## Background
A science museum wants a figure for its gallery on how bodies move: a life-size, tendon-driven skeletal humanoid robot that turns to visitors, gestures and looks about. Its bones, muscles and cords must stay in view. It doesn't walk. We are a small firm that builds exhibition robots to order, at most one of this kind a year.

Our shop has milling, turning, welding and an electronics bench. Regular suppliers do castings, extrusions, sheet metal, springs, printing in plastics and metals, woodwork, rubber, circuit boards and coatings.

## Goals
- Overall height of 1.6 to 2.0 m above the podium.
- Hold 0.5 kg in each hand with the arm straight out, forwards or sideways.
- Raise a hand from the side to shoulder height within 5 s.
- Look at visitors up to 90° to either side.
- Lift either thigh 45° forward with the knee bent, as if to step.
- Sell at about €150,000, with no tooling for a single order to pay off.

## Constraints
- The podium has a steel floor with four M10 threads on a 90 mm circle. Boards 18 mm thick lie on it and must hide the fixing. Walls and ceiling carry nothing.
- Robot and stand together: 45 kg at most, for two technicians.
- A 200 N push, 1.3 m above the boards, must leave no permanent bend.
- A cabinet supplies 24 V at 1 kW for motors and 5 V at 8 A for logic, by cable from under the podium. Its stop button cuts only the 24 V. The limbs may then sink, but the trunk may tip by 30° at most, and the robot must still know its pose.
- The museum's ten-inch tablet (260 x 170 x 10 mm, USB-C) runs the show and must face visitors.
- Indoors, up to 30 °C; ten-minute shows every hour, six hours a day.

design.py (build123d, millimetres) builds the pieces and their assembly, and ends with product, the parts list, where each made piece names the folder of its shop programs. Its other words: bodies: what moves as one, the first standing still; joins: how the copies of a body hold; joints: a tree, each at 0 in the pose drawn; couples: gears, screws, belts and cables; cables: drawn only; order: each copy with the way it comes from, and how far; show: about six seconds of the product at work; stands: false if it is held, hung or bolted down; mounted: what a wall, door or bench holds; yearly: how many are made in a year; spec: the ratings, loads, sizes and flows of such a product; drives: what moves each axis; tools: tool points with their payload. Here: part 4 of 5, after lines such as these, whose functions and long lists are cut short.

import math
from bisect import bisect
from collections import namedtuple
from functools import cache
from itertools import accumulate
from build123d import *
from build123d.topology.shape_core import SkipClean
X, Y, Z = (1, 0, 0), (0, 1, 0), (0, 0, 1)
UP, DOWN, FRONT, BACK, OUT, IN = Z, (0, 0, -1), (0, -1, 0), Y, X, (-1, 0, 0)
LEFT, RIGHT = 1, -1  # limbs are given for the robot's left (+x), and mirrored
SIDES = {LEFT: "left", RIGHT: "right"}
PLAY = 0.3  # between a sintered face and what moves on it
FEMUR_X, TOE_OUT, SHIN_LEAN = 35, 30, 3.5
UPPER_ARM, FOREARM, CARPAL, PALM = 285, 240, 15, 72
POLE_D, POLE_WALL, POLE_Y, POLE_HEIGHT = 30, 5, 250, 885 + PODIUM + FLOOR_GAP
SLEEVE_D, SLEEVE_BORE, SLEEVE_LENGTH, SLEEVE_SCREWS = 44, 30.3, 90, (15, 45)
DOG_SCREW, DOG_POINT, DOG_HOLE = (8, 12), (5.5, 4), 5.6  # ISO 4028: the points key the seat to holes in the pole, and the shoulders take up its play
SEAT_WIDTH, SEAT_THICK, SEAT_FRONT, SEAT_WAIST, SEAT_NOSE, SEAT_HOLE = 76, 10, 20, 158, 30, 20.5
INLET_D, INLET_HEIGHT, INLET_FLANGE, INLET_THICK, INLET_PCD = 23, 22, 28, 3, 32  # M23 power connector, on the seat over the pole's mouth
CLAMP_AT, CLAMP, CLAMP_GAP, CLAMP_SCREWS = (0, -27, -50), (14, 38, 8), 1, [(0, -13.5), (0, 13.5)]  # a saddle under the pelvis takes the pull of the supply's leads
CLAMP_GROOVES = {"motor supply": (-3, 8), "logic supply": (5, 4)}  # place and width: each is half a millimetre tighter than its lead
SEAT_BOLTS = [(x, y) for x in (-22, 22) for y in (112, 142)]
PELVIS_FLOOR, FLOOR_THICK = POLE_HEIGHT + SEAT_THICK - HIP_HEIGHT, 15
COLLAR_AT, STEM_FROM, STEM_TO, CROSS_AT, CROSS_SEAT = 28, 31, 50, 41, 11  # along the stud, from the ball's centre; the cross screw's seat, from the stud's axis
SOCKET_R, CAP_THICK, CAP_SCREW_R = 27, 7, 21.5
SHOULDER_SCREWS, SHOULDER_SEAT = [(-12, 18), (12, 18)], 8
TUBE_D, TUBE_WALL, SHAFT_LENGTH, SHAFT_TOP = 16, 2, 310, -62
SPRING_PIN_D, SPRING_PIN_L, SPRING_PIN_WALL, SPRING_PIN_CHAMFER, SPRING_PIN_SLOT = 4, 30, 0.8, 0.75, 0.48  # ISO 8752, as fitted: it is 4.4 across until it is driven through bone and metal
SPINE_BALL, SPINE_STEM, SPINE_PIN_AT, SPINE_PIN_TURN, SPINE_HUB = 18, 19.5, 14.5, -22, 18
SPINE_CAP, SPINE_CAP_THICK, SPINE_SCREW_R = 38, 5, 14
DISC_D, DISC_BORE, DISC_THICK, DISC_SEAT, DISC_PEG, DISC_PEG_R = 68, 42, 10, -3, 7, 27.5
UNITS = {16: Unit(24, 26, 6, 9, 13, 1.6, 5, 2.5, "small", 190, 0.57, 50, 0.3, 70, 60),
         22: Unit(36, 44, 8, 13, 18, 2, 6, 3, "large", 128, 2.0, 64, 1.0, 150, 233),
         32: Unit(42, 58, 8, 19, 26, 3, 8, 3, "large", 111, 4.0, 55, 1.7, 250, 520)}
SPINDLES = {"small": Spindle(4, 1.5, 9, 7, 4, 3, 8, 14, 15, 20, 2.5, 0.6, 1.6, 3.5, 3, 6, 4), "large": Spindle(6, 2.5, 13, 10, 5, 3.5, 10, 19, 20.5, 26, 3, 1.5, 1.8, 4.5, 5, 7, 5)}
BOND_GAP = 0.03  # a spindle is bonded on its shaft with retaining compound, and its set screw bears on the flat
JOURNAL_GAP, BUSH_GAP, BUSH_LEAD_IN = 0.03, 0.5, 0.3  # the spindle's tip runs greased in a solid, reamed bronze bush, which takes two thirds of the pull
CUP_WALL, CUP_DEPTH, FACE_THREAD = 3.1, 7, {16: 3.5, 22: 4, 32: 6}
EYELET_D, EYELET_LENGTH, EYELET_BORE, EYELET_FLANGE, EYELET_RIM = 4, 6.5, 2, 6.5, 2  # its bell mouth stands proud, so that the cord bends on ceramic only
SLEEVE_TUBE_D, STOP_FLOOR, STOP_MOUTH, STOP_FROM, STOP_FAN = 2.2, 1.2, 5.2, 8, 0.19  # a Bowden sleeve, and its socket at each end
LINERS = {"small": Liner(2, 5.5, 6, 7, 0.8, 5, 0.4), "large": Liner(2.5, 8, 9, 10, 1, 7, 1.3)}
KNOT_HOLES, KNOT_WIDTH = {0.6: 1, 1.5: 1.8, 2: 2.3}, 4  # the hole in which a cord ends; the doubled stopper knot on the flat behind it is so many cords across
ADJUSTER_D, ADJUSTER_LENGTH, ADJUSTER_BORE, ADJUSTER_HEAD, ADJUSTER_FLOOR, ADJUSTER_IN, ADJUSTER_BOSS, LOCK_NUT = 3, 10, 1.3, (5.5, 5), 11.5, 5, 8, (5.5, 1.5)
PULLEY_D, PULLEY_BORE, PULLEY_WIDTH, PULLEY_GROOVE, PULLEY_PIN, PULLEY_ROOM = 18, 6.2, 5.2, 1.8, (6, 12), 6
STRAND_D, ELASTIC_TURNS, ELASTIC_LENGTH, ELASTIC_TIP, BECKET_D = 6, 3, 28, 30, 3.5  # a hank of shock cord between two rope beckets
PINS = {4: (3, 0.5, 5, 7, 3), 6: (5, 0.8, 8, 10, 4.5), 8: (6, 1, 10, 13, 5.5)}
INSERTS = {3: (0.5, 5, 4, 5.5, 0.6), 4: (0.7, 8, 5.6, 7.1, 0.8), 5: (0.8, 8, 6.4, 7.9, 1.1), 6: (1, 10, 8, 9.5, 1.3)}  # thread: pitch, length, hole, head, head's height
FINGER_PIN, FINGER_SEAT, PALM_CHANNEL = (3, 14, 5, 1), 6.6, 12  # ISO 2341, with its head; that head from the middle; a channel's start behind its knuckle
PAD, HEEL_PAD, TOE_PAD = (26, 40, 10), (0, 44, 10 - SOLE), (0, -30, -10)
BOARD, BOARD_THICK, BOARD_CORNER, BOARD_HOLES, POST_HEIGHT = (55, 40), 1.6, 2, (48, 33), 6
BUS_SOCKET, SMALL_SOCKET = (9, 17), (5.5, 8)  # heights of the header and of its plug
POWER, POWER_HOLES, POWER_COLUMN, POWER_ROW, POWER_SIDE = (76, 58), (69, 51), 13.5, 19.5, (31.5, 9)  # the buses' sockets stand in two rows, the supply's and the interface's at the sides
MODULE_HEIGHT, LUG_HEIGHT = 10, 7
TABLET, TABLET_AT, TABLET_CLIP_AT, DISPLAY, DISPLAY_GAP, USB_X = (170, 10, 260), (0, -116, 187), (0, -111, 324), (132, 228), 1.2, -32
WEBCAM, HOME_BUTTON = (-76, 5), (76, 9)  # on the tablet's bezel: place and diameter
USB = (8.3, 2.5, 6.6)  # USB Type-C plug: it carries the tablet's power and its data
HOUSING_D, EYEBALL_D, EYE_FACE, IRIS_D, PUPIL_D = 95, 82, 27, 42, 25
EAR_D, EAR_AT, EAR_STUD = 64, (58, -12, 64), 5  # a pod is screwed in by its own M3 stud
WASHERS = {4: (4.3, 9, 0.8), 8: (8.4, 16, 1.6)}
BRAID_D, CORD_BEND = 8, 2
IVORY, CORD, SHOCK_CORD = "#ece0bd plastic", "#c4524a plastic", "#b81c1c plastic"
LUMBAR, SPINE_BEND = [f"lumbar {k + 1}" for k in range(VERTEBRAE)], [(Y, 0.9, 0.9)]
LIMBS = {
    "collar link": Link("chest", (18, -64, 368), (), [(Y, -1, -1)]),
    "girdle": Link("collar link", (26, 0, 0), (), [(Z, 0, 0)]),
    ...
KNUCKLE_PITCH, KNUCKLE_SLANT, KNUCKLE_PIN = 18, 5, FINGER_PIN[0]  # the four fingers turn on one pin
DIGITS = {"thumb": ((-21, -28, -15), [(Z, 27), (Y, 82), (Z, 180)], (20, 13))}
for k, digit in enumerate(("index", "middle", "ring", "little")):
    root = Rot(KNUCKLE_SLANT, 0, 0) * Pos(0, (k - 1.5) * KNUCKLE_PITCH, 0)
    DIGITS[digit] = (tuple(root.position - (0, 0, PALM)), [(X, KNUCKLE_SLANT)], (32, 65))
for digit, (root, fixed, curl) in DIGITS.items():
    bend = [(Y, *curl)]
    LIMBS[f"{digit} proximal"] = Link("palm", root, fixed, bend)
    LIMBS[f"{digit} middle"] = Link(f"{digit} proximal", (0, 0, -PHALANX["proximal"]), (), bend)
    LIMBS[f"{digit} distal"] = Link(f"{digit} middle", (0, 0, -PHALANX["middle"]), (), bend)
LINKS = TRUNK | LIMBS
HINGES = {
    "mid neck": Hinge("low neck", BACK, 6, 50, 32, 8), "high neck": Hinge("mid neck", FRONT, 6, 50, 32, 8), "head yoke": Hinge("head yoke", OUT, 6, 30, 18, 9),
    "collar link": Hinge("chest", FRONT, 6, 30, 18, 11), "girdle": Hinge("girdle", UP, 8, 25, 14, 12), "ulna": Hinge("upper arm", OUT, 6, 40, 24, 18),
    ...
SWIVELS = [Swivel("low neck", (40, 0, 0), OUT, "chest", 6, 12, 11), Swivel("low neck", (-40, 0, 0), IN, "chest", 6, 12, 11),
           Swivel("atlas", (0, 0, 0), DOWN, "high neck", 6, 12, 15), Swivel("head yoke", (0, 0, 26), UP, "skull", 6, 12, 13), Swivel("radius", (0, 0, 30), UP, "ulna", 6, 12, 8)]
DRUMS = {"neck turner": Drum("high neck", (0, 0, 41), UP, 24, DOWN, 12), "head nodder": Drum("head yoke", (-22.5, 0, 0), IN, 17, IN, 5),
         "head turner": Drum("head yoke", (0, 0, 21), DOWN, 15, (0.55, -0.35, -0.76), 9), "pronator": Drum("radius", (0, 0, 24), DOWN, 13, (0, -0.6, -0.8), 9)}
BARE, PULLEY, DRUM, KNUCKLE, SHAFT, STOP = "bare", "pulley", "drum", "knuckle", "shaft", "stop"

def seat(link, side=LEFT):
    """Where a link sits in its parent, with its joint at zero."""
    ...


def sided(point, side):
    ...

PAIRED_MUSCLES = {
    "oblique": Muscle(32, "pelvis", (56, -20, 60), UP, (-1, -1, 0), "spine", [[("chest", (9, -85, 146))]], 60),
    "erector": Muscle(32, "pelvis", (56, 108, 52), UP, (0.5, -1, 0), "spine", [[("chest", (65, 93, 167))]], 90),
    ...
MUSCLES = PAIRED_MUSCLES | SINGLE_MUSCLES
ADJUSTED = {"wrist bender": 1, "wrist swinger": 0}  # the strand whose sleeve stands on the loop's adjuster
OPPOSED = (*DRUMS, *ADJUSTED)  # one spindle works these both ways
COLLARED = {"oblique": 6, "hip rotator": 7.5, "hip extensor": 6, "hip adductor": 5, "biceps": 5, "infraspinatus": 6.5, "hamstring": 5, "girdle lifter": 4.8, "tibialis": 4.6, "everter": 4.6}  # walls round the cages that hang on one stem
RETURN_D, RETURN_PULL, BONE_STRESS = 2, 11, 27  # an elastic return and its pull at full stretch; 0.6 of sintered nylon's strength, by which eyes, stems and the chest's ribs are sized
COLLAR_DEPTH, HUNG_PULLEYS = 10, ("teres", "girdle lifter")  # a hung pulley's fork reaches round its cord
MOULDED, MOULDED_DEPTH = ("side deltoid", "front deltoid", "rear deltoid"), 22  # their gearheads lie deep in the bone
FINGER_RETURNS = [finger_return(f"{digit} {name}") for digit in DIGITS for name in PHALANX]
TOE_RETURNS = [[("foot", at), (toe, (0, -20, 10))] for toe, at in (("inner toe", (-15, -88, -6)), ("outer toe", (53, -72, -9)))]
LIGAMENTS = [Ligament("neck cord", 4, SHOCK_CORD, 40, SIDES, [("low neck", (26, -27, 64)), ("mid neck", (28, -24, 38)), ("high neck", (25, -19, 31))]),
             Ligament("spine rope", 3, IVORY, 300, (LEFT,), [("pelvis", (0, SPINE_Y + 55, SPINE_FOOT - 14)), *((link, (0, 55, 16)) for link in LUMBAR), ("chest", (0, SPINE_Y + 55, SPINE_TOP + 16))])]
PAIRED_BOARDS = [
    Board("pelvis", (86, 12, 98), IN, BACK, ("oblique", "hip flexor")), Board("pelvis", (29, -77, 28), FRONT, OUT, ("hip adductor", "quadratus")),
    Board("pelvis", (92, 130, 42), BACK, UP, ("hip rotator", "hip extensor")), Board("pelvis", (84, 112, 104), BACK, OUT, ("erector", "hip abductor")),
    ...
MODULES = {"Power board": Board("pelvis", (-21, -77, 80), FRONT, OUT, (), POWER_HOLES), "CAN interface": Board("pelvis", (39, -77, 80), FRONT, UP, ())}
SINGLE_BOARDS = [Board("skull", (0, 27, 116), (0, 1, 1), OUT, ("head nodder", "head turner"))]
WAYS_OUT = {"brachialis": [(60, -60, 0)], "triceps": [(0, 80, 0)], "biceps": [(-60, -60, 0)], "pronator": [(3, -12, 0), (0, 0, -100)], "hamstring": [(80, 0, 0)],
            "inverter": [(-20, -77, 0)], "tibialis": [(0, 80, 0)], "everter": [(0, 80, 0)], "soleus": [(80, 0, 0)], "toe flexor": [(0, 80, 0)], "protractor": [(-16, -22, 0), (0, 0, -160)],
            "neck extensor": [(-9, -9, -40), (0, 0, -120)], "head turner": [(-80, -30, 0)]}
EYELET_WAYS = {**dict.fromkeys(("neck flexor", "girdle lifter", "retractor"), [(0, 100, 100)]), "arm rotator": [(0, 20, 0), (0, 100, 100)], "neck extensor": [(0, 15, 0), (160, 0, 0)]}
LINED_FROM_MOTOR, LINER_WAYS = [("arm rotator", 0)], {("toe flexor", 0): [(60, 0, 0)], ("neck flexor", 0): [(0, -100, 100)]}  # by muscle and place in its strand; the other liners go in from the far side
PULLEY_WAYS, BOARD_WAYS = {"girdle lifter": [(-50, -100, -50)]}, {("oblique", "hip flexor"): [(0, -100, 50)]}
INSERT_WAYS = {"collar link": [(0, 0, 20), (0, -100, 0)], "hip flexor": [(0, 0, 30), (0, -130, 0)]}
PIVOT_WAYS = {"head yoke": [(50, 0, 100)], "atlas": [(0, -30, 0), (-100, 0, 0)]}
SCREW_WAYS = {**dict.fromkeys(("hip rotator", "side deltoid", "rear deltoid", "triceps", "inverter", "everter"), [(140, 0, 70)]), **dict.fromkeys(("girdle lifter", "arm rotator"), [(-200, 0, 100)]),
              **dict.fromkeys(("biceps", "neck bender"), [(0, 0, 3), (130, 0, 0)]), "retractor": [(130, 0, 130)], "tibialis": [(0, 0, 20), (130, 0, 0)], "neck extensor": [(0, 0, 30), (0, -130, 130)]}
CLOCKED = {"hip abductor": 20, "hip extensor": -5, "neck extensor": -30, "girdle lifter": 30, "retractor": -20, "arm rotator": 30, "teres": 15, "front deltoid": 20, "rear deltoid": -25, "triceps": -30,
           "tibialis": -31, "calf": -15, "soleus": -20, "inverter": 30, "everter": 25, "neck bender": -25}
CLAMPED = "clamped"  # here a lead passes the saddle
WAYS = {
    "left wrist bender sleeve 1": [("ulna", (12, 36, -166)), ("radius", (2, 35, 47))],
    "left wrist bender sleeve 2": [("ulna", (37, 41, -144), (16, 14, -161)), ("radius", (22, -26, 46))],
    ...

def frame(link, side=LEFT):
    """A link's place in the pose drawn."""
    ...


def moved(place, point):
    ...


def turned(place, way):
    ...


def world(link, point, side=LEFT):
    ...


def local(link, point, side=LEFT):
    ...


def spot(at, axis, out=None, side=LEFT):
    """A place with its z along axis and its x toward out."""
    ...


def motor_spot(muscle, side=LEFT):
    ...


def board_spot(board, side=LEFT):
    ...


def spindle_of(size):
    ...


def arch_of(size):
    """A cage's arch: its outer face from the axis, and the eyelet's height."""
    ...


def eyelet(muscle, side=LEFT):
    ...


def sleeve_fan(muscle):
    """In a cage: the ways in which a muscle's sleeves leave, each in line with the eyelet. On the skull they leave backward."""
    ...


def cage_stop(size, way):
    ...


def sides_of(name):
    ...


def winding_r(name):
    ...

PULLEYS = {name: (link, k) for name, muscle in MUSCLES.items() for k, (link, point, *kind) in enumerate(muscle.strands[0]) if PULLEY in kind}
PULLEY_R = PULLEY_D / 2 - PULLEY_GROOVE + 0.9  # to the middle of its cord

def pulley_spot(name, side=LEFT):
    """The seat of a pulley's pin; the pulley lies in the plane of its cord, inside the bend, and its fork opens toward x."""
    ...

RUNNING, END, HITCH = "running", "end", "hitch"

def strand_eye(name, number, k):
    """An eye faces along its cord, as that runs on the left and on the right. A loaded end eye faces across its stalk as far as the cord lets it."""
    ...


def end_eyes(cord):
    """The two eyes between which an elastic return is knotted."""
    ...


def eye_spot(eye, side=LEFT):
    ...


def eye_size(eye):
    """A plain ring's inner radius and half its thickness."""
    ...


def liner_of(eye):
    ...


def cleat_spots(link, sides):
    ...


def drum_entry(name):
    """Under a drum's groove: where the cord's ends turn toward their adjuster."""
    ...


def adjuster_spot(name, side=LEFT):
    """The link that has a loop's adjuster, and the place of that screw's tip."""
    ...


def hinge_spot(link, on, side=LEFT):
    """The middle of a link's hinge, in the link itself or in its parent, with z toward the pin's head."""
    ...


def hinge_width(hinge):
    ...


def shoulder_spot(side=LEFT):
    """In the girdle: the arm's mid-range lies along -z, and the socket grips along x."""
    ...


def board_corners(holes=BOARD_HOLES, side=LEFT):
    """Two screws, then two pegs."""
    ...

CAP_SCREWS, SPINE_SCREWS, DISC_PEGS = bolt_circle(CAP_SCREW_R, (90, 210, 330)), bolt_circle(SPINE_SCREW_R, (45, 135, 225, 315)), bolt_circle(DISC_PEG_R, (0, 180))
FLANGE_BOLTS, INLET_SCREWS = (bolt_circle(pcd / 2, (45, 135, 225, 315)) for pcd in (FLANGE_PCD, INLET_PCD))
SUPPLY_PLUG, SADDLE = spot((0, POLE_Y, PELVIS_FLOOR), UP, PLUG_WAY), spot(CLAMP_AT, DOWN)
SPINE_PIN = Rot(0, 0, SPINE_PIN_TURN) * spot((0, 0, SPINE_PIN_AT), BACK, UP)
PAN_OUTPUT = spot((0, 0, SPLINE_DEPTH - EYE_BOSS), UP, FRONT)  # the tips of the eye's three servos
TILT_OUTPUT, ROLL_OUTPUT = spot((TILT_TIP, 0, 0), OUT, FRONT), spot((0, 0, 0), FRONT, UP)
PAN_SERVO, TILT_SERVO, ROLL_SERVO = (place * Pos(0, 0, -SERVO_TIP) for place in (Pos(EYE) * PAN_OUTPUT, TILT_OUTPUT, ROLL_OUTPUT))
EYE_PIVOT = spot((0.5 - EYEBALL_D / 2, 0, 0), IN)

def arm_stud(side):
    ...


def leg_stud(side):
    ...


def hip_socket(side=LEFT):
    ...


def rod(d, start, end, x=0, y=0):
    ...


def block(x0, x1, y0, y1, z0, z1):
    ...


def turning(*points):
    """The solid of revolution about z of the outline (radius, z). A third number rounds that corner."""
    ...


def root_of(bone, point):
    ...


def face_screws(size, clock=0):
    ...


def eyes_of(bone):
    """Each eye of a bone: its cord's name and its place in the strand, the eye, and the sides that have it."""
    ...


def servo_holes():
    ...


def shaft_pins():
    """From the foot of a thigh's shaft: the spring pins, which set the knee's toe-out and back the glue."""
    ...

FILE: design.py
def make_gearmotor_shaft(size):
    spindle = spindle_of(size)
    with BuildPart() as shaft:
        add(rod(spindle.shaft, -6, spindle.hub))
        add(block(spindle.flat, 4, -4, 4, spindle.start, spindle.hub), mode=Mode.SUBTRACT)
    return shaft.part


def spindle_outline(kind):
    """(Radius, z) of a spindle's outside, from its hub to its journal."""
    s = SPINDLES[kind]
    journal = (s.journal - JOURNAL_GAP) / 2
    return [(s.flange / 2, s.start), (s.flange / 2, s.hub), (s.barrel / 2, s.hub), (s.barrel / 2, s.end), (s.flange / 2, s.end), (s.flange / 2, s.rim), (journal, s.rim),
            (journal, s.tip - 0.4), (journal - 0.4, s.tip)]


def spindle_holes(kind):
    """Heights of the set screw, of the bore's end and of the cord's hole."""
    s = SPINDLES[kind]
    return (s.start + s.hub) / 2, s.hub + 0.8, s.end - s.knot / 2 - 0.25


def spindle(kind):
    """The cord's knot lies sunk in a pocket across the barrel."""
    s, (grub, bottom, knot) = SPINDLES[kind], spindle_holes(kind)
    floor = s.barrel / 2 - s.knot_depth
    pocket = turning((0, -s.barrel), (s.knot_hole / 2, -s.barrel), (s.knot_hole / 2, floor - 0.3 * (s.knot - s.knot_hole)), (s.knot / 2, floor), (s.knot / 2, s.barrel), (0, s.barrel))
    with BuildPart() as part:
        add(turning(*spindle_outline(kind), (0, s.tip), (0, bottom), ((s.shaft + BOND_GAP) / 2, bottom), ((s.shaft + BOND_GAP) / 2, s.start)))
        add([spot((0, 0, grub), X) * rod(s.grub, 0, s.flange), spot((0, 0, knot), X) * pocket], mode=Mode.SUBTRACT)
    return part.part


def make_large_spindle():
    return spindle("large")


def make_small_spindle():
    return spindle("small")


def tip_bush(kind):
    s = SPINDLES[kind]
    with BuildPart() as bush:
        Cylinder(s.bush / 2, s.bush_length, align=(Align.CENTER, Align.CENTER, Align.MIN))
        chamfer(bush.edges().filter_by(GeomType.CIRCLE).sort_by(Axis.Z)[-1], BUSH_LEAD_IN)
        Hole(s.journal / 2)
    return bush.part


def make_large_tip_bush():
    return tip_bush("large")


def make_small_tip_bush():
    return tip_bush("small")


def make_eye_liner(kind):
    liner = LINERS[kind]
    half, r = liner.length / 2, liner.d / 2
    with BuildPart() as guide:
        with BuildSketch(Plane.XZ):
            with BuildLine():
                Polyline((r - 0.5, half), (liner.flange / 2, half), (liner.flange / 2, half - liner.rim), (r, half - liner.rim), (r, -half), (r - 0.5, -half))
                ThreePointArc((r - 0.5, -half), (liner.bore / 2, 0), (r - 0.5, half))
            make_face()
        revolve(axis=Axis.Z)
    return guide.part


def make_eyelet():
    """From the underside of its flange."""
    bore, r, rim = EYELET_BORE / 2, EYELET_D / 2, EYELET_FLANGE / 2
    with BuildPart() as eyelet:
        with BuildSketch(Plane.XZ) as outline:
            Polygon((bore, -EYELET_LENGTH), (r, -EYELET_LENGTH), (r, 0), (rim, 0), (rim, EYELET_RIM), (bore, EYELET_RIM), align=None)
            for corner, radius in (((bore, EYELET_RIM), 1.8), ((rim, EYELET_RIM), 0.4), ((bore, -EYELET_LENGTH), 0.8)):
                fillet(outline.vertices().sort_by_distance(corner)[0], radius)
        revolve(axis=Axis.Z)
    return eyelet.part


def make_pulley():
    r, middle = PULLEY_D / 2, PULLEY_WIDTH / 2
    with BuildPart() as pulley:
        with BuildSketch(Plane.XZ):
            with BuildLine():
                Polyline((r, middle + PULLEY_GROOVE), (r, PULLEY_WIDTH), (PULLEY_BORE / 2, PULLEY_WIDTH), (PULLEY_BORE / 2, 0), (r, 0), (r, middle - PULLEY_GROOVE))
                ThreePointArc((r, middle - PULLEY_GROOVE), (r - PULLEY_GROOVE, middle), (r, middle + PULLEY_GROOVE))
            make_face()
        revolve(axis=Axis.Z)
    return pulley.part


# ---------------------------------------------------------------- Electrics

def bare_board(size, holes):
    with BuildPart() as board:
        with BuildSketch():
            RectangleRounded(*size, BOARD_CORNER)
            with Locations(*board_corners(holes)):
                Circle(1.1, mode=Mode.SUBTRACT)
        extrude(amount=BOARD_THICK)
    return board.part


def make_driver_board():
    return bare_board(BOARD, BOARD_HOLES)


def make_power_board():
    with BuildPart() as board:
        add(bare_board(POWER, POWER_HOLES))
        with Locations((-POWER_SIDE[0], 0)), GridLocations(0, 2 * POWER_SIDE[1], 1, 2):
            Hole(2.15)  # under the M4 terminals of the 24 V supply
    return board.part


def make_can_interface():
    """A bought box on a flange of the boards' size, with two rows of sockets."""
    with BuildPart() as module:
        add(make_driver_board())
        with BuildSketch():
            RectangleRounded(BOARD[0] - 14, BOARD[1], 2)
        extrude(amount=MODULE_HEIGHT)
        with Locations((0, 0, MODULE_HEIGHT)), GridLocations(20, 0, 2, 1):
            Box(14, 33, 6)
    return module.part


def make_tablet():
    with BuildPart() as tablet:
        with BuildSketch(Plane.XZ):
            RectangleRounded(TABLET[0], TABLET[2], 6)
        extrude(amount=TABLET[1] / 2, both=True)
        with Locations((0, -TABLET[1] / 2, 0)):
            Box(DISPLAY[0] + 2 * DISPLAY_GAP, 2, DISPLAY[1] + 2 * DISPLAY_GAP, mode=Mode.SUBTRACT)
        with BuildSketch(Plane.XZ.offset(TABLET[1] / 2)):
            for x, d in (WEBCAM, HOME_BUTTON):
                with Locations((x, 0)):
                    Circle(d / 2)
                    Circle(d / 2 - 1, mode=Mode.SUBTRACT)
        extrude(amount=-0.8, mode=Mode.SUBTRACT)
        with Locations((USB_X, 0, TABLET[2] / 2)):
            Box(USB[0], USB[1], 2 * USB[2], mode=Mode.SUBTRACT)
    return tablet.part


def make_display():
    with BuildPart() as display:
        Box(DISPLAY[0], 1, DISPLAY[1])
    return display.part


def make_usb_plug():
    with BuildPart() as plug:
        add([block(-USB[0] / 2, USB[0] / 2, -USB[1] / 2, USB[1] / 2, -USB[2], 1), block(-6.5, 6.5, -3.5, 3.5, 0, 26), rod(6, 20, 34)])
    return plug.part


# ---------------------------------------------------------------- Standard parts

def make_cap_screw(d, length):
    """ISO 4762."""
    head, key = {1.6: (3, 1.5), 2: (3.8, 1.5), 3: (5.5, 2.5), 4: (7, 3), 8: (13, 6)}[d]
    with BuildPart() as screw:
        add([rod(d, -length, 0), rod(head, 0, d)])
        with BuildSketch(Plane.XY.offset(d)):
            RegularPolygon(key / 2, 6, major_radius=False)
        extrude(amount=-0.55 * d, mode=Mode.SUBTRACT)
    return screw.part


def make_set_screw(d, length):
    """ISO 4026."""
    with BuildPart() as screw:
        add(turning((0, 0), (d / 2, 0), (d / 2, 0.12 * d - length), (0.38 * d, -length), (0, -length)))
        with BuildSketch():
            RegularPolygon(d / 4, 6, major_radius=False)
        extrude(amount=-0.39 * min(d, 3), mode=Mode.SUBTRACT)
    return screw.part


def make_dog_screw():
    """ISO 4028, from the shoulder behind its point."""
    (d, length), (point, reach) = DOG_SCREW, DOG_POINT
    with BuildPart() as screw:
        add(turning((0, -reach), (point / 2, -reach, 0.3), (point / 2, 0), (d / 2, 0), (d / 2, length - reach), (0, length - reach)))
        with BuildSketch(Plane.XY.offset(length - reach)):
            RegularPolygon(d / 4, 6, major_radius=False)
        extrude(amount=-d / 2, mode=Mode.SUBTRACT)
    return screw.part


def make_lock_nut():
    """ISO 4035 M3."""
    with BuildPart() as nut:
        with BuildSketch():
            RegularPolygon(LOCK_NUT[0] / 2, 6, major_radius=False)
            Circle(ADJUSTER_D / 2, mode=Mode.SUBTRACT)
        extrude(amount=LOCK_NUT[1])
    return nut.part


def make_cord_adjuster():
    """From its tip: a hollow screw, whose knurled head has a socket for a sleeve or a knot."""
    bore, r, (head, high), socket_r = ADJUSTER_BORE / 2, ADJUSTER_D / 2, ADJUSTER_HEAD, (SLEEVE_TUBE_D + PLAY) / 2
    top = ADJUSTER_LENGTH + high
    with BuildPart() as screw:
        add(turning((bore, 0, 0.6), (r, 0), (r, ADJUSTER_LENGTH), (head / 2, ADJUSTER_LENGTH), (head / 2, top, 0.5), (socket_r, top), (socket_r, ADJUSTER_FLOOR), (bore, ADJUSTER_FLOOR)))
    return screw.part


def make_tapping_screw(d, length):
    head, high = 1.9 * d, 0.83 * d
    with BuildPart() as screw:
        add(turning((0, -length), (0.1 * d, -length), (d / 2, 0.8 * d - length), (d / 2, 0), (head / 2, 0), (head / 2, 0.58 * high), (head / 3, high), (0, high)))
        with Locations((0, 0, high)), PolarLocations(0, 2, angular_range=180):
            Box(head / 2, 0.2 * d, high, mode=Mode.SUBTRACT)
    return screw.part


def make_shoulder_screw(d, length):
    thread, pitch, insert, head, high = PINS[d]
    with BuildPart() as screw:
        add(turning((0, 0.5 - insert), (thread / 2, 0.5 - insert), (thread / 2, 0), (d / 2, 0), (d / 2, length), (head / 2, length), (head / 2, length + high - 0.4), (head / 2 - 0.4, length + high), (0, length + high)))
        with BuildSketch(Plane.XY.offset(length + high)):
            RegularPolygon(d / 4, 6, major_radius=False)
        extrude(amount=-high / 2, mode=Mode.SUBTRACT)
    return screw.part


def make_insert(thread):
    """With its head at z = 0."""
    _, length, hole, head, high = INSERTS[thread]
    with BuildPart() as insert:
        add(turning((thread / 2, 0), (head / 2, 0), (head / 2, -high), (hole / 2, -high), (hole / 2, -length), (thread / 2, -length)))
    return insert.part


def make_finger_pin():
    d, length, head, high = FINGER_PIN
    with BuildPart() as pin:
        add(turning((0, -length), (d / 2 - 0.5, -length), (d / 2, 1 - length), (d / 2, 0), (head / 2, 0), (head / 2, high / 2), (head / 2 - high / 2, high), (0, high)))
    return pin.part


def make_spring_pin():
    with BuildPart() as pin:
        with Locations((0, 0, -SPRING_PIN_L / 2)):
            Cylinder(SPRING_PIN_D / 2, SPRING_PIN_L)
            chamfer(pin.edges().filter_by(GeomType.CIRCLE), SPRING_PIN_CHAMFER, 0.5 * SPRING_PIN_WALL)
            Cylinder(SPRING_PIN_D / 2 - SPRING_PIN_WALL, SPRING_PIN_L, mode=Mode.SUBTRACT)
        with Locations((0, -SPRING_PIN_D / 2, -SPRING_PIN_L / 2)):
            Box(SPRING_PIN_SLOT, SPRING_PIN_D, SPRING_PIN_L, mode=Mode.SUBTRACT)
    return pin.part


def make_washer(d):
    """ISO 7089."""
    bore, outside, thick = WASHERS[d]
    with BuildPart() as washer:
        add(turning((bore / 2, 0), (outside / 2, 0), (outside / 2, thick), (bore / 2, thick)))
    return washer.part


# ---------------------------------------------------------------- Putting it together

PLACES, BODIES, JOINS = {}, {"frame": []}, []
MOTORS = {}  # (muscle, side): its gearmotor and its shaft


def named(name, side, paired=True):
    return f"{SIDES[side]} {name}" if paired else name


def body_of(link, side=LEFT):
    return {"pelvis": "frame"}.get(link) or named({"thigh head": "thigh"}.get(link, link), side, link in LIMBS)


def spindle_body(name, side):
    return named(f"{name} spindle", side, name in PAIRED_MUSCLES)


def put(piece, body, place):
    """Sets a copy in its place and its body, and gives its name."""
    PLACES.setdefault(piece, []).append(place)
    BODIES.setdefault(body, []).append(f"{piece}-{len(PLACES[piece])}")
    return BODIES[body][-1]


def listed(vector):
    return [round(v, 3) for v in vector]


def step(copies, place, way=Z, travel=25, around=()):
    """A straight way in; or, where something stands in line, the further moves that lead round it."""
    moves = [listed(turned(place, move)) for move in (Vector(way) * travel, *around)]
    return {"put": [copies] if isinstance(copies, str) else copies, **({"path": moves} if around else {"from": listed(turned(place, way)), "travel": travel})}


def handed(moves, side):
    return [(x, side * y, z) for x, y, z in moves]


def group(name, steps, place, *moves):
    """Steps done on the bench, and the straight moves by which the result leaves its place."""
    return [{"group": name, "steps": steps}, {"put": [f"@{name}"], "path": [listed(turned(place, move)) for move in moves]}]


def screws(piece, body, place, spots, height, travel=8, around=()):
    return step([put(piece, body, place * Pos(x, y, height)) for x, y in spots], place, Z, travel, around)


def muscle_steps(name, side, host):
    """Spindle, set screw and bush go on the gearmotor, which is pushed into its cage from behind and screwed at its face. Only then is the bush potted."""
    muscle, rotor = MUSCLES[name], spindle_body(name, side)
    size, unit, s, clock = muscle.size, UNITS[muscle.size], spindle_of(muscle.size), side * CLOCKED.get(name, 0)
    place, body = frame(muscle.link, side) * motor_spot(muscle, side), body_of(muscle.link, side)
    motor, kind, (face, height) = "Arm gearmotor" if muscle.link == "upper arm" else "Gearmotor", unit.spindle.title(), arch_of(size)
    MOTORS[name, side] = [put(f"{motor} {size}", body, place * Rot(0, 0, clock)), put(f"{motor} {size} shaft", rotor, place)]
    guide, grub = place * spot((face, 0, height), X), place * spot((s.flat + s.grub, 0, spindle_holes(unit.spindle)[0]), X)
    bench = [{"put": MOTORS[name, side]}, joined(put(f"{kind} spindle", rotor, place), MOTORS[name, side][1], "glue", place), step(put(f"Set screw M{s.grub}", rotor, grub), grub),
             joined(put(f"{kind} tip bush", body, place * Pos(0, 0, s.rim + BUSH_GAP)), host, "glue", place, Z, 8)]
    back = s.tip + (MOULDED_DEPTH if name in MOULDED else COLLAR_DEPTH if name in COLLARED else CUP_DEPTH) + 0.5
    return [joined(put("Eyelet", body, guide), host, "glue", guide, Z, EYELET_LENGTH + 0.5, EYELET_WAYS.get(name, ())),
            *group(rotor.replace("spindle", "muscle"), bench, place, (0, 0, -back), *handed(WAYS_OUT.get(name, [(0, 0, -160)]), side)),
            screws(f"Face screw M{unit.screw}", body, place, face_screws(size, clock), unit.plate, unit.screw_length + 1, handed(SCREW_WAYS.get(name, ()), side))]


def board_steps(piece, board, side):
    place, body = frame(board.link, side) * board_spot(board, side), body_of(board.link, side)
    way = handed(BOARD_WAYS.get(board.serves, ()), side)
    return [step(put(piece, body, place), place, Z, 3 if way else 8, way), screws("Board screw", body, place, board_corners(board.holes, side)[:2], BOARD_THICK, 8, way)]


def pivot_seat(link, side):
    """The top of the insert of a link's hinge."""
    hinge = HINGES[link]
    return frame(hinge.fork, side) * hinge_spot(link, hinge.fork, side) * Pos(0, 0, hinge_width(hinge) / 2 - hinge.length)


def swivel_seat(swivel, side):
    return frame(swivel.base, side) * spot(swivel.seat, swivel.head)


def insert_step(thread, body, place, host, far=True, around=()):
    """An insert is melted in until its head stops: from a fork's far face, so that it passes no bearing bore, or into a swivel's open seat."""
    length = INSERTS[thread][1]
    place = place * Pos(0, 0, -length) * Rot(180, 0, 0) if far else place
    return joined(put(f"Insert M{thread}", body, place), host, "press", place, Z, length + 4, around)


def pin_step(link, side=LEFT):
    hinge, place = HINGES[link], pivot_seat(link, side)
    return step(put(f"Pivot {hinge.d}x{hinge.length}", body_of(hinge.fork, side), place), place, Z, hinge_width(hinge) + 2)


def swivel_steps(base, side=LEFT):
    return [step(put(f"Pivot {s.d}x{s.length}", body_of(base, side), swivel_seat(s, side)), swivel_seat(s, side), Z, 21, PIVOT_WAYS.get(base, ())) for s in SWIVELS if s.base == base]


def pulley_steps(name, side, host):
    link = PULLEYS[name][0]
    place, body = frame(link) * pulley_spot(name, side), body_of(link)
    return [insert_step(PINS[PULLEY_PIN[0]][0], body, place, host, around=handed(INSERT_WAYS.get(name, ()), side)),
            step(put("Pulley", named(f"{name} pulley", side), place * Pos(0, 0, (PULLEY_ROOM - PULLEY_WIDTH) / 2)), place, X, 18, PULLEY_WAYS.get(name, ())),
            step(put("Pivot %dx%d" % PULLEY_PIN, body, place), place, Z, 21)]


def liner_step(key, eye, side, host):
    place, kind = frame(eye.link, side) * eye_spot(eye, side), liner_of(eye)
    return joined(put(f"{kind.title()} eye liner", body_of(eye.link, side), place), host, "glue", place, Z, LINERS[kind].length, handed(LINER_WAYS.get(key, ()), side))


def adjuster_steps(name, side, host):
    link, place = adjuster_spot(name, side)
    body, tip = body_of(link, side), frame(link, side) * place
    top = tip * Pos(0, 0, ADJUSTER_IN)
    pair = [{"put": [put("Cord adjuster", body, tip)]}, step(put("Lock nut M3", body, top), tip, DOWN, 8)]
    return [insert_step(ADJUSTER_D, body, top, host, False), *group(named(f"{name} adjuster", side, link in LIMBS), pair, tip, (0, 0, ADJUSTER_IN + 2))]


def bone_steps(link, side=LEFT, piece=None):
    """A bone with its liners, inserts, adjusters, muscles and boards."""
    body = body_of(link, side)
    copy = put(piece or named(link, side, link in LIMBS).capitalize(), body, frame(link, side))
    steps, sides = [{"put": [copy]}], (side,) if link in LIMBS else tuple(SIDES)
    steps += [liner_step(key, eye, s, copy) for key, eye, _ in eyes_of(link) if eye.kind == RUNNING for s in sides]
    steps += [insert_step(PINS[hinge.d][0], body, pivot_seat(moves, s), copy, around=handed(INSERT_WAYS.get(moves, ()), s))
              for moves, hinge in HINGES.items() if hinge.fork == link for s in (sides if moves in LIMBS else (LEFT,))]
    steps += [insert_step(PINS[swivel.d][0], body, swivel_seat(swivel, side), copy, False) for swivel in SWIVELS if swivel.base == link]
    steps += [step(put("Cap screw", body, frame(link, side) * place), frame(link, side) * place, Z, 15) for place in cleat_spots(link, sides)]
    steps += [each for name in OPPOSED if adjuster_spot(name)[0] == link for each in adjuster_steps(name, side, copy)]
    steps += [each for name in PULLEYS if PULLEYS[name][0] == link for s in sides for each in pulley_steps(name, s, copy)]
    steps += [each for name in WAYS_OUT | MUSCLES if MUSCLES[name].link == link for s in sides if s in sides_of(name) for each in muscle_steps(name, s, copy)]
    steps += [each for board in PAIRED_BOARDS + SINGLE_BOARDS if board.link == link for s in (sides if board in PAIRED_BOARDS else (LEFT,)) for each in board_steps("Driver board", board, s)]
    return steps


def first(steps):
    return steps[0]["put"][0]


def hung(name, steps, link, side, *moves):
    """What was built on the bench, brought to its link's place."""
    moves = [sided(move, side) for move in moves]
    if len(steps) == 1:
        return [{"put": steps[0]["put"], "path": [listed(turned(frame(link, side), move)) for move in moves]}]
    return group(named(name, side, link in LIMBS), steps, frame(link, side), *moves)


def joined(copy, host, how, place, *way):
    JOINS.append([copy, host, how])
    return step(copy, place, *way)


def ball_steps(socket_place, stud_place, body):
    """The ball goes into its cup; the cap comes over the stem."""
    stud, cap = put("Ball stud", body, stud_place), put("Socket cap", "frame", socket_place)
    return [step(stud, socket_place), {"put": [cap], "path": [listed(turned(socket_place, (0, 0, 5))), listed(turned(stud_place, (0, 0, 50)))]}, screws("Cap screw", "frame", socket_place, CAP_SCREWS, CAP_THICK, 15)]


def spring_pin_step(body, place, host):
    return joined(put("Spring pin", body, place * Pos(0, 0, SPRING_PIN_L / 2)), host, "press", place, Z, SPRING_PIN_L + 20)


def cross_step(stud_place, body):
    place = stud_place * spot((0, 0, CROSS_AT), Y) * Pos(0, 0, CROSS_SEAT)
    return step(put("Cross screw", body, place), place, Z, 18)


def spline_steps(piece, output, body, place):
    """A piece is pushed on a servo's spline, and held by the spline's screw."""
    return [joined(piece, output, "press", place), step(put("Spline screw", body, place * Pos(0, 0, 4)), place, Z, 10)]


def servo(name, link, moves, place):
    MOTORS[name, LEFT] = [put("Servo", link, frame(link) * place), put("Servo output", moves, frame(link) * place)]
    return MOTORS[name, LEFT]


def head_steps():
    skull, housing, ball = frame("skull"), frame("eye housing"), frame("eyeball")
    eyeball, look = put("Eyeball", "eyeball", ball), ball * spot((0, 0, 0), FRONT)
    tilt, roll, pan = servo("eye tilt", "eyeball", "eye housing", TILT_SERVO), servo("eye roll", "eyeball", "camera", ROLL_SERVO), servo("eye pan", "skull", "eye housing", PAN_SERVO)
    mount, face, ring = put("Camera mount", "camera", ball * ROLL_OUTPUT), put("Eye face", "eyeball", look), put("Eye housing", "eye housing", housing)
    JOINS.append([tilt[0], eyeball, "glue"])
    eye = [{"put": [eyeball]}, insert_step(3, "eyeball", ball * EYE_PIVOT, eyeball, False), {"put": tilt, "path": [listed(turned(ball, move)) for move in ((-2, 0, 0.5), (0, -60, 0))]},
           step(roll, ball, FRONT, 45), screws("Board screw", "eyeball", ball * ROLL_SERVO, servo_holes(), 2), *spline_steps(mount, roll[1], "camera", ball * ROLL_OUTPUT),
           joined(put("Camera", "camera", look * Pos(0, 0, 7)), mount, "glue", look), joined(face, eyeball, "glue", look), joined(put("Iris", "eyeball", look * Pos(0, 0, EYE_FACE - 4)), face, "glue", look)]
    steps = bone_steps("skull")
    for side in SIDES:
        ear = skull * spot(EAR_AT, OUT, None, side)
        steps += [insert_step(3, "skull", ear, first(steps), False), step(put("Ear speaker", "skull", ear), ear)]
    trunnion = put("Eye trunnion", "eye housing", housing * TILT_OUTPUT)
    JOINS.append([trunnion, ring, "glue"])
    return steps + [step(pan, skull), screws("Board screw", "skull", skull * PAN_SERVO, servo_holes(), 2), *spline_steps(ring, pan[1], "eye housing", housing * PAN_OUTPUT),
                    *group("eye", eye, housing, (0, -80, 0)), *spline_steps(trunnion, tilt[1], "eye housing", housing * TILT_OUTPUT),
                    step(put("Pivot 4x10", "eyeball", ball * EYE_PIVOT), ball * EYE_PIVOT)]


def neck_steps():
    head = [*bone_steps("head yoke"), *hung("head", head_steps(), "skull", LEFT, (0, 0, 60)), *swivel_steps("head yoke")]
    top = [*bone_steps("high neck"), *hung("atlas", bone_steps("atlas"), "atlas", LEFT, (0, 0, 40)), *swivel_steps("atlas")]
    return [*hung("low neck", bone_steps("low neck"), "low neck", LEFT, (0, 0, 90)), *swivel_steps("low neck"), *hung("mid neck", bone_steps("mid neck"), "mid neck", LEFT, (0, 0, 40)), pin_step("mid neck"),
            *hung("high neck", top, "high neck", LEFT, (0, 0, 40)), pin_step("high neck"), *hung("head on its yoke", head, "head yoke", LEFT, (0, 0, 90)), pin_step("head yoke")]


def put_phalanx(link, side):
    return put(f"{link.split()[1].title()} phalanx", body_of(link, side), frame(link, side) * Rot(0, 0, 90 - 90 * side))


def phalanx_steps(link, side, host):
    """Each bone from this one to the digit's tip, pinned into the fork of the one before."""
    pin, bone_copy = frame(LINKS[link].parent, side) * seat(link, side) * spot((0, 0, 0), BACK if "thumb" in link else FRONT) * Pos(0, 0, FINGER_SEAT), put_phalanx(link, side)
    steps = [step(bone_copy, frame(link, side), DOWN, 16), joined(put("Finger pin", body_of(LINKS[link].parent, side), pin), host, "glue", pin, Z, 15)]
    return steps + [each for child in LINKS if LINKS[child].parent == link for each in phalanx_steps(child, side, bone_copy)]


def hand_steps(side):
    steps = bone_steps("palm", side)
    for digit in list(DIGITS)[1:]:
        finger = [{"put": [put_phalanx(f"{digit} proximal", side)]}]
        steps += hung(f"{digit} finger", finger + phalanx_steps(f"{digit} middle", side, first(finger)), f"{digit} proximal", side, (0, 0, -30))
    pin = frame("palm", side) * Pos(0, 0, -PALM) * Rot(KNUCKLE_SLANT + 90, 0, 0)
    return [*steps, joined(put("Knuckle pin", body_of("palm", side), pin), first(steps), "glue", pin, DOWN, 75), *phalanx_steps("thumb proximal", side, first(steps))]


def arm_steps(side):
    forearm = [*bone_steps("ulna", side), *hung("radius", bone_steps("radius", side), "ulna", side, (0, 0, -9), (0, -80, 0)), *swivel_steps("radius", side),
               *hung("carpal", bone_steps("carpal", side, "Carpal"), "carpal", side, (0, 0, -30)), pin_step("carpal", side), *hung("hand", hand_steps(side), "palm", side, (0, 0, -40)), pin_step("palm", side)]
    arm = [*bone_steps("upper arm", side), *hung("forearm", forearm, "ulna", side, (0, 0, -60)), pin_step("ulna", side)]
    socket_place, stud = frame("girdle", side) * shoulder_spot(side) * Rot(0, 0, 90 - 90 * side), frame("upper arm", side) * arm_stud(side)
    outward, girdle = socket_place * spot((0, 0, 0), IN), body_of("girdle", side)
    bench, bolts = bone_steps("girdle", side), [socket_place * spot((0, y, z), IN) for y, z in SHOULDER_SCREWS]
    bench += [*(insert_step(4, girdle, bolt * Pos(0, 0, -0.5), first(bench)) for bolt in bolts), step(put("Ball stud", body_of("upper arm", side), stud), outward), step(put("Shoulder cap", girdle, socket_place), outward),
              *(step([put(piece, girdle, bolt * Pos(0, 0, SHOULDER_SEAT + z)) for bolt in bolts], outward) for piece, z in (("Washer M4", 0), ("Shoulder bolt", WASHERS[4][2])))]
    return [*hung("collar link", bone_steps("collar link", side), "collar link", side, (22, 0, 0), (0, 0, 80)), pin_step("collar link", side), *hung("girdle", bench, "girdle", side, (7, 26, 0), (0, 0, 100)), pin_step("girdle", side),
            *hung("arm", arm, "upper arm", side, (0, 0, -80)), cross_step(stud, body_of("upper arm", side))]


def pad_step(link, side, at, host):
    place = frame(link, side) * Pos(at) * Pos(0, 0, -PAD[2])
    return joined(put("Sole pad", body_of(link, side), place), host, "glue", place, DOWN)


def leg_steps(side):
    foot = bone_steps("foot", side)
    foot.append(pad_step("foot", side, HEEL_PAD, first(foot)))
    for link in ("inner toe", "outer toe"):
        toe = bone_steps(link, side, "Toe")
        foot += [*hung(link, [*toe, pad_step(link, side, TOE_PAD, first(toe))], link, side, (0, -40, 0)), pin_step(link, side)]
    shank = [*bone_steps("shin", side), *hung("talus", bone_steps("talus", side, "Talus"), "talus", side, (0, 0, -50)), pin_step("talus", side), *hung("foot", foot, "foot", side, (0, 0, -50)), pin_step("foot", side)]
    knee, head, hip, body = bone_steps("thigh", side), bone_steps("thigh head", side), frame("thigh head", side), body_of("thigh", side)
    tube = hip * Pos(side * FEMUR_X, 0, SHAFT_TOP - SHAFT_LENGTH)
    shaft, stud = put("Thigh shaft", body, tube), hip * leg_stud(side)
    pins = [spring_pin_step(body, tube * place, shaft) for place in shaft_pins()]
    leg = [*knee, joined(shaft, first(knee), "glue", hip, UP, 180), joined(first(head), shaft, "glue", hip, UP, 80), *pins,
           *hung("shank", shank, "shin", side, (0, -12, -20), (0, -10, -80)), pin_step("shin", side)]
    return [*ball_steps(frame("pelvis") * hip_socket(side), stud, body), *group(named("leg", side), leg, stud, (0, 0, 22), turned(stud.inverse(), (side * 200, 0, 0))), cross_step(stud, body)]

def trunk_steps():
    """Level by level: the ball goes into its cup and the cap over its stem, the disc is glued on its seat, and the next bone is pinned on the stem."""
    steps, host = [], "Pelvis-1"
    for link in (*LUMBAR, "chest"):
        lower, pivot = body_of(LINKS[link].parent), Pos(LINKS[link].pivot)
        cup, ball = frame(LINKS[link].parent) * seat(link) * pivot, frame(link) * pivot
        stud, upper = put("Spine stud", link, ball * Rot(0, 0, SPINE_PIN_TURN)), bone_steps(link, LEFT, "Lumbar vertebra" if link in LUMBAR else None)
        steps += [step(stud, cup), step(put("Spine cap", lower, cup), cup), screws("Cap screw", lower, cup, SPINE_SCREWS, SPINE_CAP_THICK, 15),
                  joined(put("Spine disc", lower, cup * Pos(0, 0, DISC_SEAT)), host, "glue", cup), *hung(link, upper, link, LEFT, (0, 0, 150)), spring_pin_step(link, ball * SPINE_PIN, stud)]
        host = first(upper)
    return steps


def tablet_steps():
    place, clip = frame("chest") * Pos(TABLET_AT), frame("chest") * Pos(TABLET_CLIP_AT)
    unit = [put("Tablet", "chest", place), put("Display", "chest", place * Pos(0, 0.5 - TABLET[1] / 2, 0))]
    return [{"put": unit, "path": [listed(turned(place, move)) for move in ((0, 0, 50), (0, -100, 0))]}, step(put("Tablet clip", "chest", clip), clip, FRONT),
            step(put("Cap screw", "chest", clip * spot((0, -4, 0), FRONT)), clip, FRONT), joined(put("USB plug", "chest", place * Pos(USB_X, 0, TABLET[2] / 2)), unit[0], "press", place, UP, 12)]


def stand_steps():
    here, under, inlet, saddle = Location(), Pos(0, POLE_Y, POLE_HEIGHT - SLEEVE_LENGTH), Pos(0, POLE_Y, POLE_HEIGHT + SEAT_THICK), frame("pelvis") * SADDLE
    flange, plate, sleeve = put("Pole flange", "frame", Pos(0, POLE_Y, 0)), put("Seat plate", "frame", Pos(0, 0, POLE_HEIGHT)), put("Pole sleeve", "frame", under)
    pelvis = bone_steps("pelvis") + [each for piece, board in MODULES.items() for each in board_steps(piece, board, LEFT)]
    pelvis += [*(insert_step(4, "frame", saddle * Pos(x, y, -CLAMP_GAP / 2), first(pelvis), False) for x, y in CLAMP_SCREWS), step(put("Cable clamp", "frame", saddle), saddle),
               screws("Clamp screw", "frame", saddle, CLAMP_SCREWS, CLAMP_GAP / 2 + CLAMP[2], 18)]
    top = POLE_HEIGHT + SEAT_THICK + FLOOR_THICK - 0.4
    return [{"put": [flange]}, joined(put("Pole", "frame", Pos(0, POLE_Y, 0)), flange, "weld", here),
            *group("pelvis clamp", [{"put": [plate]}, joined(sleeve, plate, "weld", here, DOWN)], here, (0, 0, 100)),
            step([put("Dog screw M8", "frame", under * spot((0, POLE_D / 2, z), Y)) for z in SLEEVE_SCREWS], here, BACK),
            step(put("Supply socket", "frame", inlet), here), screws("Face screw M3", "frame", inlet, INLET_SCREWS, INLET_THICK, 30), *group("pelvis", pelvis, here, (0, 0, 100)),
            screws("Washer", "frame", here, SEAT_BOLTS, top), screws("Seat bolt", "frame", here, SEAT_BOLTS, top + WASHERS[8][2], 27), step(put("Supply plug", "frame", frame("pelvis") * SUPPLY_PLUG), here)]


# ---------------------------------------------------------------- Cords

def depth(link):
    return 0 if link is None else 1 + depth(LINKS[link].parent)


def wrapped(link, place, r, start, end, sense):
    """Points and directions round a drum, pulley or knuckle about the place's z, from the tangent toward start to the tangent toward end."""
    a, b = (moved(place.inverse(), point) for point in (start, end))
    on, off = (math.atan2(p.Y, p.X) + way * math.acos(r / math.hypot(p.X, p.Y)) for p, way in ((a, sense), (b, -sense)))
    wrap = (sense * (off - on)) % math.tau
    count = math.ceil(wrap / 0.8)
    spots = [place * Rot(0, 0, math.degrees(on + sense * wrap * k / count)) for k in range(count + 1)]
    return [(link, moved(each, (r, 0, 0)), turned(each, (0, sense, 0))) for each in spots]


def laid(strand, side, line, name=None, number=0):
    """A strand as (link, point), after the line's points; on a curve, with its direction."""
    for k, (link, point, *kind) in enumerate(strand):
        if DRUM in kind:
            back = [(link, point, *(-each for each in way)) for link, point, *way in line[::-1]]
            line += wrapped(link, frame(link, side) * spot(point, DRUMS[name].axis, None, side), DRUMS[name].r - 0.2, line[-1][1], line[-1][1], side) + back
        elif PULLEY in kind or KNUCKLE in kind:
            place = frame(link) * pulley_spot(name, side) * Pos(0, 0, PULLEY_ROOM / 2) if PULLEY in kind else frame(link, side) * spot((0, point[1], 0), Y, point, side)
            a, b = line[-1][1], world(*strand[k + 1][:2], side)
            line += wrapped(link, place, PULLEY_R if PULLEY in kind else math.hypot(point[0], point[2]) + 0.05, a, b, 1 if (moved(place.inverse(), a).Y < 0) != (name in HUNG_PULLEYS) else -1)
        elif SHAFT in kind:  # round this side of the bone, if the limb's twist brings that into the cord's way
            sense = side * math.copysign(1, Vector(point).cross(Vector(strand[k + 1][1])).Z)
            bend = wrapped(link, frame(link, side) * Pos(0, 0, point[2]), math.hypot(*point[:2]), line[-1][1], world(*strand[k + 1][:2], side), sense)
            line += bend if len(bend) < 5 else []
        elif kind or not name:
            line.append((link, world(link, point, side)))
        elif (eye := strand_eye(name, number, k)).kind == END:
            line.append(through_eye(eye, side)[0])
        else:
            a, b, c, r = line[-1][1], world(link, point, side), world(*strand[k + 1][:2], side), LINERS[liner_of(eye)].bend
            line += wrapped(link, spot(b + ((a - b).normalized() + (c - b).normalized()).normalized() * r, (b - a).cross(c - b)), r, a, c, 1)
    return line


def through_eye(eye, side):
    """In an end eye: its mouth, and the knot's seat."""
    return [(eye.link, moved(frame(eye.link, side) * eye_spot(eye, side), (0, 0, z * eye_size(eye)[1]))) for z in (-0.6, 1)]


def knot(line, side, d, finish):
    """The stopper knot behind a line's last point, as a bead of its size"""
    (_, before, *_), (link, end) = line[-2:]
    return run([(link, end), (link, end + (end - before).normalized() * 0.75 * d)], side, d, finish)


def way_of(name, side):
    groove = [(x, CLAMP_AT[1] - CLAMP_GROOVES[name][0], CLAMP_AT[2]) for x in (CLAMP[0] / 2 + 2, 0, -CLAMP[0] / 2 - 2)] if name in CLAMP_GROOVES else []
    return [(link, world(link, each, side)) for link, *points in WAYS.get(named(name, side), ()) for point in points for each in (groove if point == CLAMPED else [point])]


def smooth(line):
    """Gives the inner points of a wire's or sleeve's way their directions."""
    return [(link, b, ((b - a).normalized() + (c - b).normalized()).normalized()) for (_, a, *_), (link, b), (_, c, *_) in zip(line, line[1:-1], line[2:])]


def sleeve_of(name, side, number):
    """A strand's sleeve, if it has one, from the floor of its socket on the cage to that on the bone or in the adjuster."""
    muscle = MUSCLES[name]
    link, point, *kind = muscle.strands[number][0]
    if STOP not in kind:
        return []
    near, far = frame(muscle.link, side) * motor_spot(muscle, side) * cage_stop(muscle.size, sleeve_fan(muscle)[number]), frame(link, side) * spot(point, kind[1], None, side)
    start = [(muscle.link, moved(near, (0, 0, z)), turned(near, UP)) for z in (STOP_FLOOR, STOP_MOUTH + 1)]
    reach = (ADJUSTER_LENGTH + ADJUSTER_HEAD[1] + 1, ADJUSTER_FLOOR) if ADJUSTED.get(name) == number else (max(STOP_MOUTH + 1, Vector(kind[1]).length), STOP_FLOOR)
    end = [(link, moved(far, (0, 0, z)), turned(far, DOWN)) for z in reach]
    return [*start, *smooth([start[-1], *way_of(f"{name} sleeve {number + 1}", side), end[0]]), *end]


def strands_of(name, side):
    """Each strand of a muscle, from its eyelet on."""
    muscle = MUSCLES[name]
    for number, strand in enumerate(muscle.strands):
        yield laid(strand, side, [(muscle.link, eyelet(muscle, side)), *sleeve_of(name, side, number)], name, number)


def reel(name, side, number, count):
    """One of the ends that a spindle winds: the turns that stay on it from the knot's hole on, and the way into the eyelet. Opposed ends are wound against each other."""
    muscle, r = MUSCLES[name], winding_r(name) + 0.05
    place, (face, height), knot = frame(muscle.link, side) * motor_spot(muscle, side), arch_of(muscle.size), spindle_holes(UNITS[muscle.size].spindle)[2]
    sense, shift = -1 if number == 1 and name in OPPOSED else 1, 1.1 * (number - (count - 1) / 2)
    wrap = 540 - math.degrees(math.acos(r / (face - EYELET_LENGTH - 0.3)))
    turns = [place * Rot(0, 0, 180 + sense * wrap * k / 10) * Pos(r, 0, knot + shift + (height - knot) * k / 10) for k in range(11)]
    return [*((spindle_body(name, side), each.position, turned(each, (0, sense, 0))) for each in turns), (muscle.link, moved(place, (face - EYELET_LENGTH + 0.5, 0, height + shift / 3)), turned(place, X))]


def elastic_spot(name, side):
    """The link that a muscle's elastic lies along, and its place."""
    (near, a, *_), (far, b) = next(strands_of(name, side))[-2:]
    link = "upper arm" if name == "biceps" else MUSCLES[name].link
    flat = (a + b) / 2 - world(far, root_of(far, local(far, b, side))[0], side)
    return link, spot(b + (a - b).normalized() * MUSCLES[name].elastic, b - a, tuple(flat))


ORDER = [*stand_steps(), *trunk_steps(), *arm_steps(LEFT), *arm_steps(RIGHT), *neck_steps(), *leg_steps(LEFT), *leg_steps(RIGHT), *tablet_steps()]


def run(line, side, d, finish):
    """A cable through (link or body, point): straight up to each corner, which is rounded, and smooth through points that have a direction."""
    through = []
    for k, (link, point, *way) in enumerate(line):
        legs = [(line[n][1] - point, n - k) for n in (k - 1, k + 1) if 0 <= n < len(line)]
        corner = [(point + leg.normalized() * min(CORD_BEND, 0.3 * leg.length) * (len(legs) - 1), leg.normalized() * sense) for leg, sense in legs]
        through += [[body_of(link, side) if link in LINKS else link, listed(p), listed(w)] for p, w in ([(point, *way)] if way else corner)]
    return {"d": d, "finish": finish, "through": through}


def cords():
    for name, side in ((name, side) for name in MUSCLES for side in sides_of(name)):
        lines, d = list(strands_of(name, side)), spindle_of(MUSCLES[name].size).cord
        for number, (line, strand) in enumerate(zip(lines, MUSCLES[name].strands)):
            if MUSCLES[name].elastic:
                link, middle = elastic_spot(name, side)
                line[-1:-1] = [(link, moved(middle, (0, 0, z))) for z in (-ELASTIC_TIP, ELASTIC_TIP)]  # between these it is slack, and limits the stretch
            if name in DRUMS:
                line += [(link, point, -way) for link, point, way in reel(name, side, 1, 2)[::-1]]
                link, tip = adjuster_spot(name)
                tail = [(link, world(link, point, side)) for point in (drum_entry(name) + Vector(FRONT) * 2.3, drum_entry(name), moved(tip, (0, 0, ADJUSTER_FLOOR)))]
                yield run(tail, side, 2 * d, CORD)
            else:
                line += through_eye(strand_eye(name, number, len(strand) - 1), side)[1:] if BARE not in strand[-1] else []
                tail = line
            yield run(reel(name, side, number, 2 if name in DRUMS else len(lines)) + line, side, d, CORD)
            yield knot(tail, side, KNOT_WIDTH * d, CORD)
    yield from (run(laid(cord.eyes, side, []), side, cord.d, cord.finish) for cord in LIGAMENTS for side in cord.sides)


def returns():
    for side in SIDES:
        toes = [through_eye(near, side)[::-1] + through_eye(far, side) for near, far in map(end_eyes, TOE_RETURNS)]
        for line in (*(laid(cord, side, []) for cord in FINGER_RETURNS), *toes):
            yield from (run(line, side, RETURN_D, SHOCK_CORD), *(knot(each, side, 2 * RETURN_D, SHOCK_CORD) for each in (line, line[::-1])))


def elastics():
    """The series elastic in a muscle's cord: shock cord, wound to a hank through two beckets."""
    r, end, pitch = (BECKET_D + STRAND_D) / 2, ELASTIC_LENGTH / 2, STRAND_D - 0.4
    lap = [(r, -end, UP), (r, end, UP), (0, end + r, IN), (-r, end, DOWN), (-r, -end, DOWN), (0, -end - r, OUT)]
    hank = [((x, pitch * (k - (ELASTIC_TURNS - 1) / 2), z), way) for k in range(ELASTIC_TURNS) for x, z, way in lap]
    wide = (pitch * ELASTIC_TURNS + BECKET_D) / 2
    becket = [(0, 0, ELASTIC_TIP), (0, wide, end + r + 2), (0, wide, end), (0, -wide, end), (0, -wide, end + r + 2), (0, 0, ELASTIC_TIP)]
    for name, side in ((name, side) for name, muscle in MUSCLES.items() if muscle.elastic for side in sides_of(name)):
        link, place = elastic_spot(name, side)
        yield run([(link, moved(place, point), turned(place, way)) for point, way in hank], side, STRAND_D, SHOCK_CORD)
        for flip in (0, 180):
            yield run([(link, moved(place * Rot(flip, 0, 0), point)) for point in becket], side, BECKET_D, IVORY)


def sleeves():
    """Bowden sleeves of close-wound steel with a PTFE lining, and the broad braid over each biceps cord."""
    for name, side in ((name, side) for name in MUSCLES for side in sides_of(name)):
        for number, line in enumerate(strands_of(name, side)):
            if sleeve := sleeve_of(name, side, number):
                yield run(sleeve, side, SLEEVE_TUBE_D, IVORY if name.endswith("flexor") else CORD)
            if name == "biceps":
                start, end = line[-2][1], moved(elastic_spot(name, side)[1], (0, 0, -ELASTIC_TIP - 1))
                yield run([("girdle", start + (end - start).normalized() * BRAID_D), ("upper arm", end)], side, BRAID_D, IVORY)


# ---------------------------------------------------------------- Wires

def terminal(link, side, place, at, way=UP, plug=2):
    """A lead's end: the point, and the end of its plug, each with the way that leads out."""
    place = frame(link, side) * place
    return [(body_of(link, side), moved(place, Vector(at) + Vector(way) * reach), turned(place, way)) for reach in (0, plug)]


def board_socket(board, side, at, heights=SMALL_SOCKET):
    side = side if board in PAIRED_BOARDS else LEFT
    return terminal(board.link, side, board_spot(board, side), (*at, BOARD_THICK + heights[0]), UP, heights[1] - heights[0])


def interface_socket(x, y):
    return terminal("pelvis", LEFT, board_spot(MODULES["CAN interface"]), (x, y, MODULE_HEIGHT + 3), UP, 5)
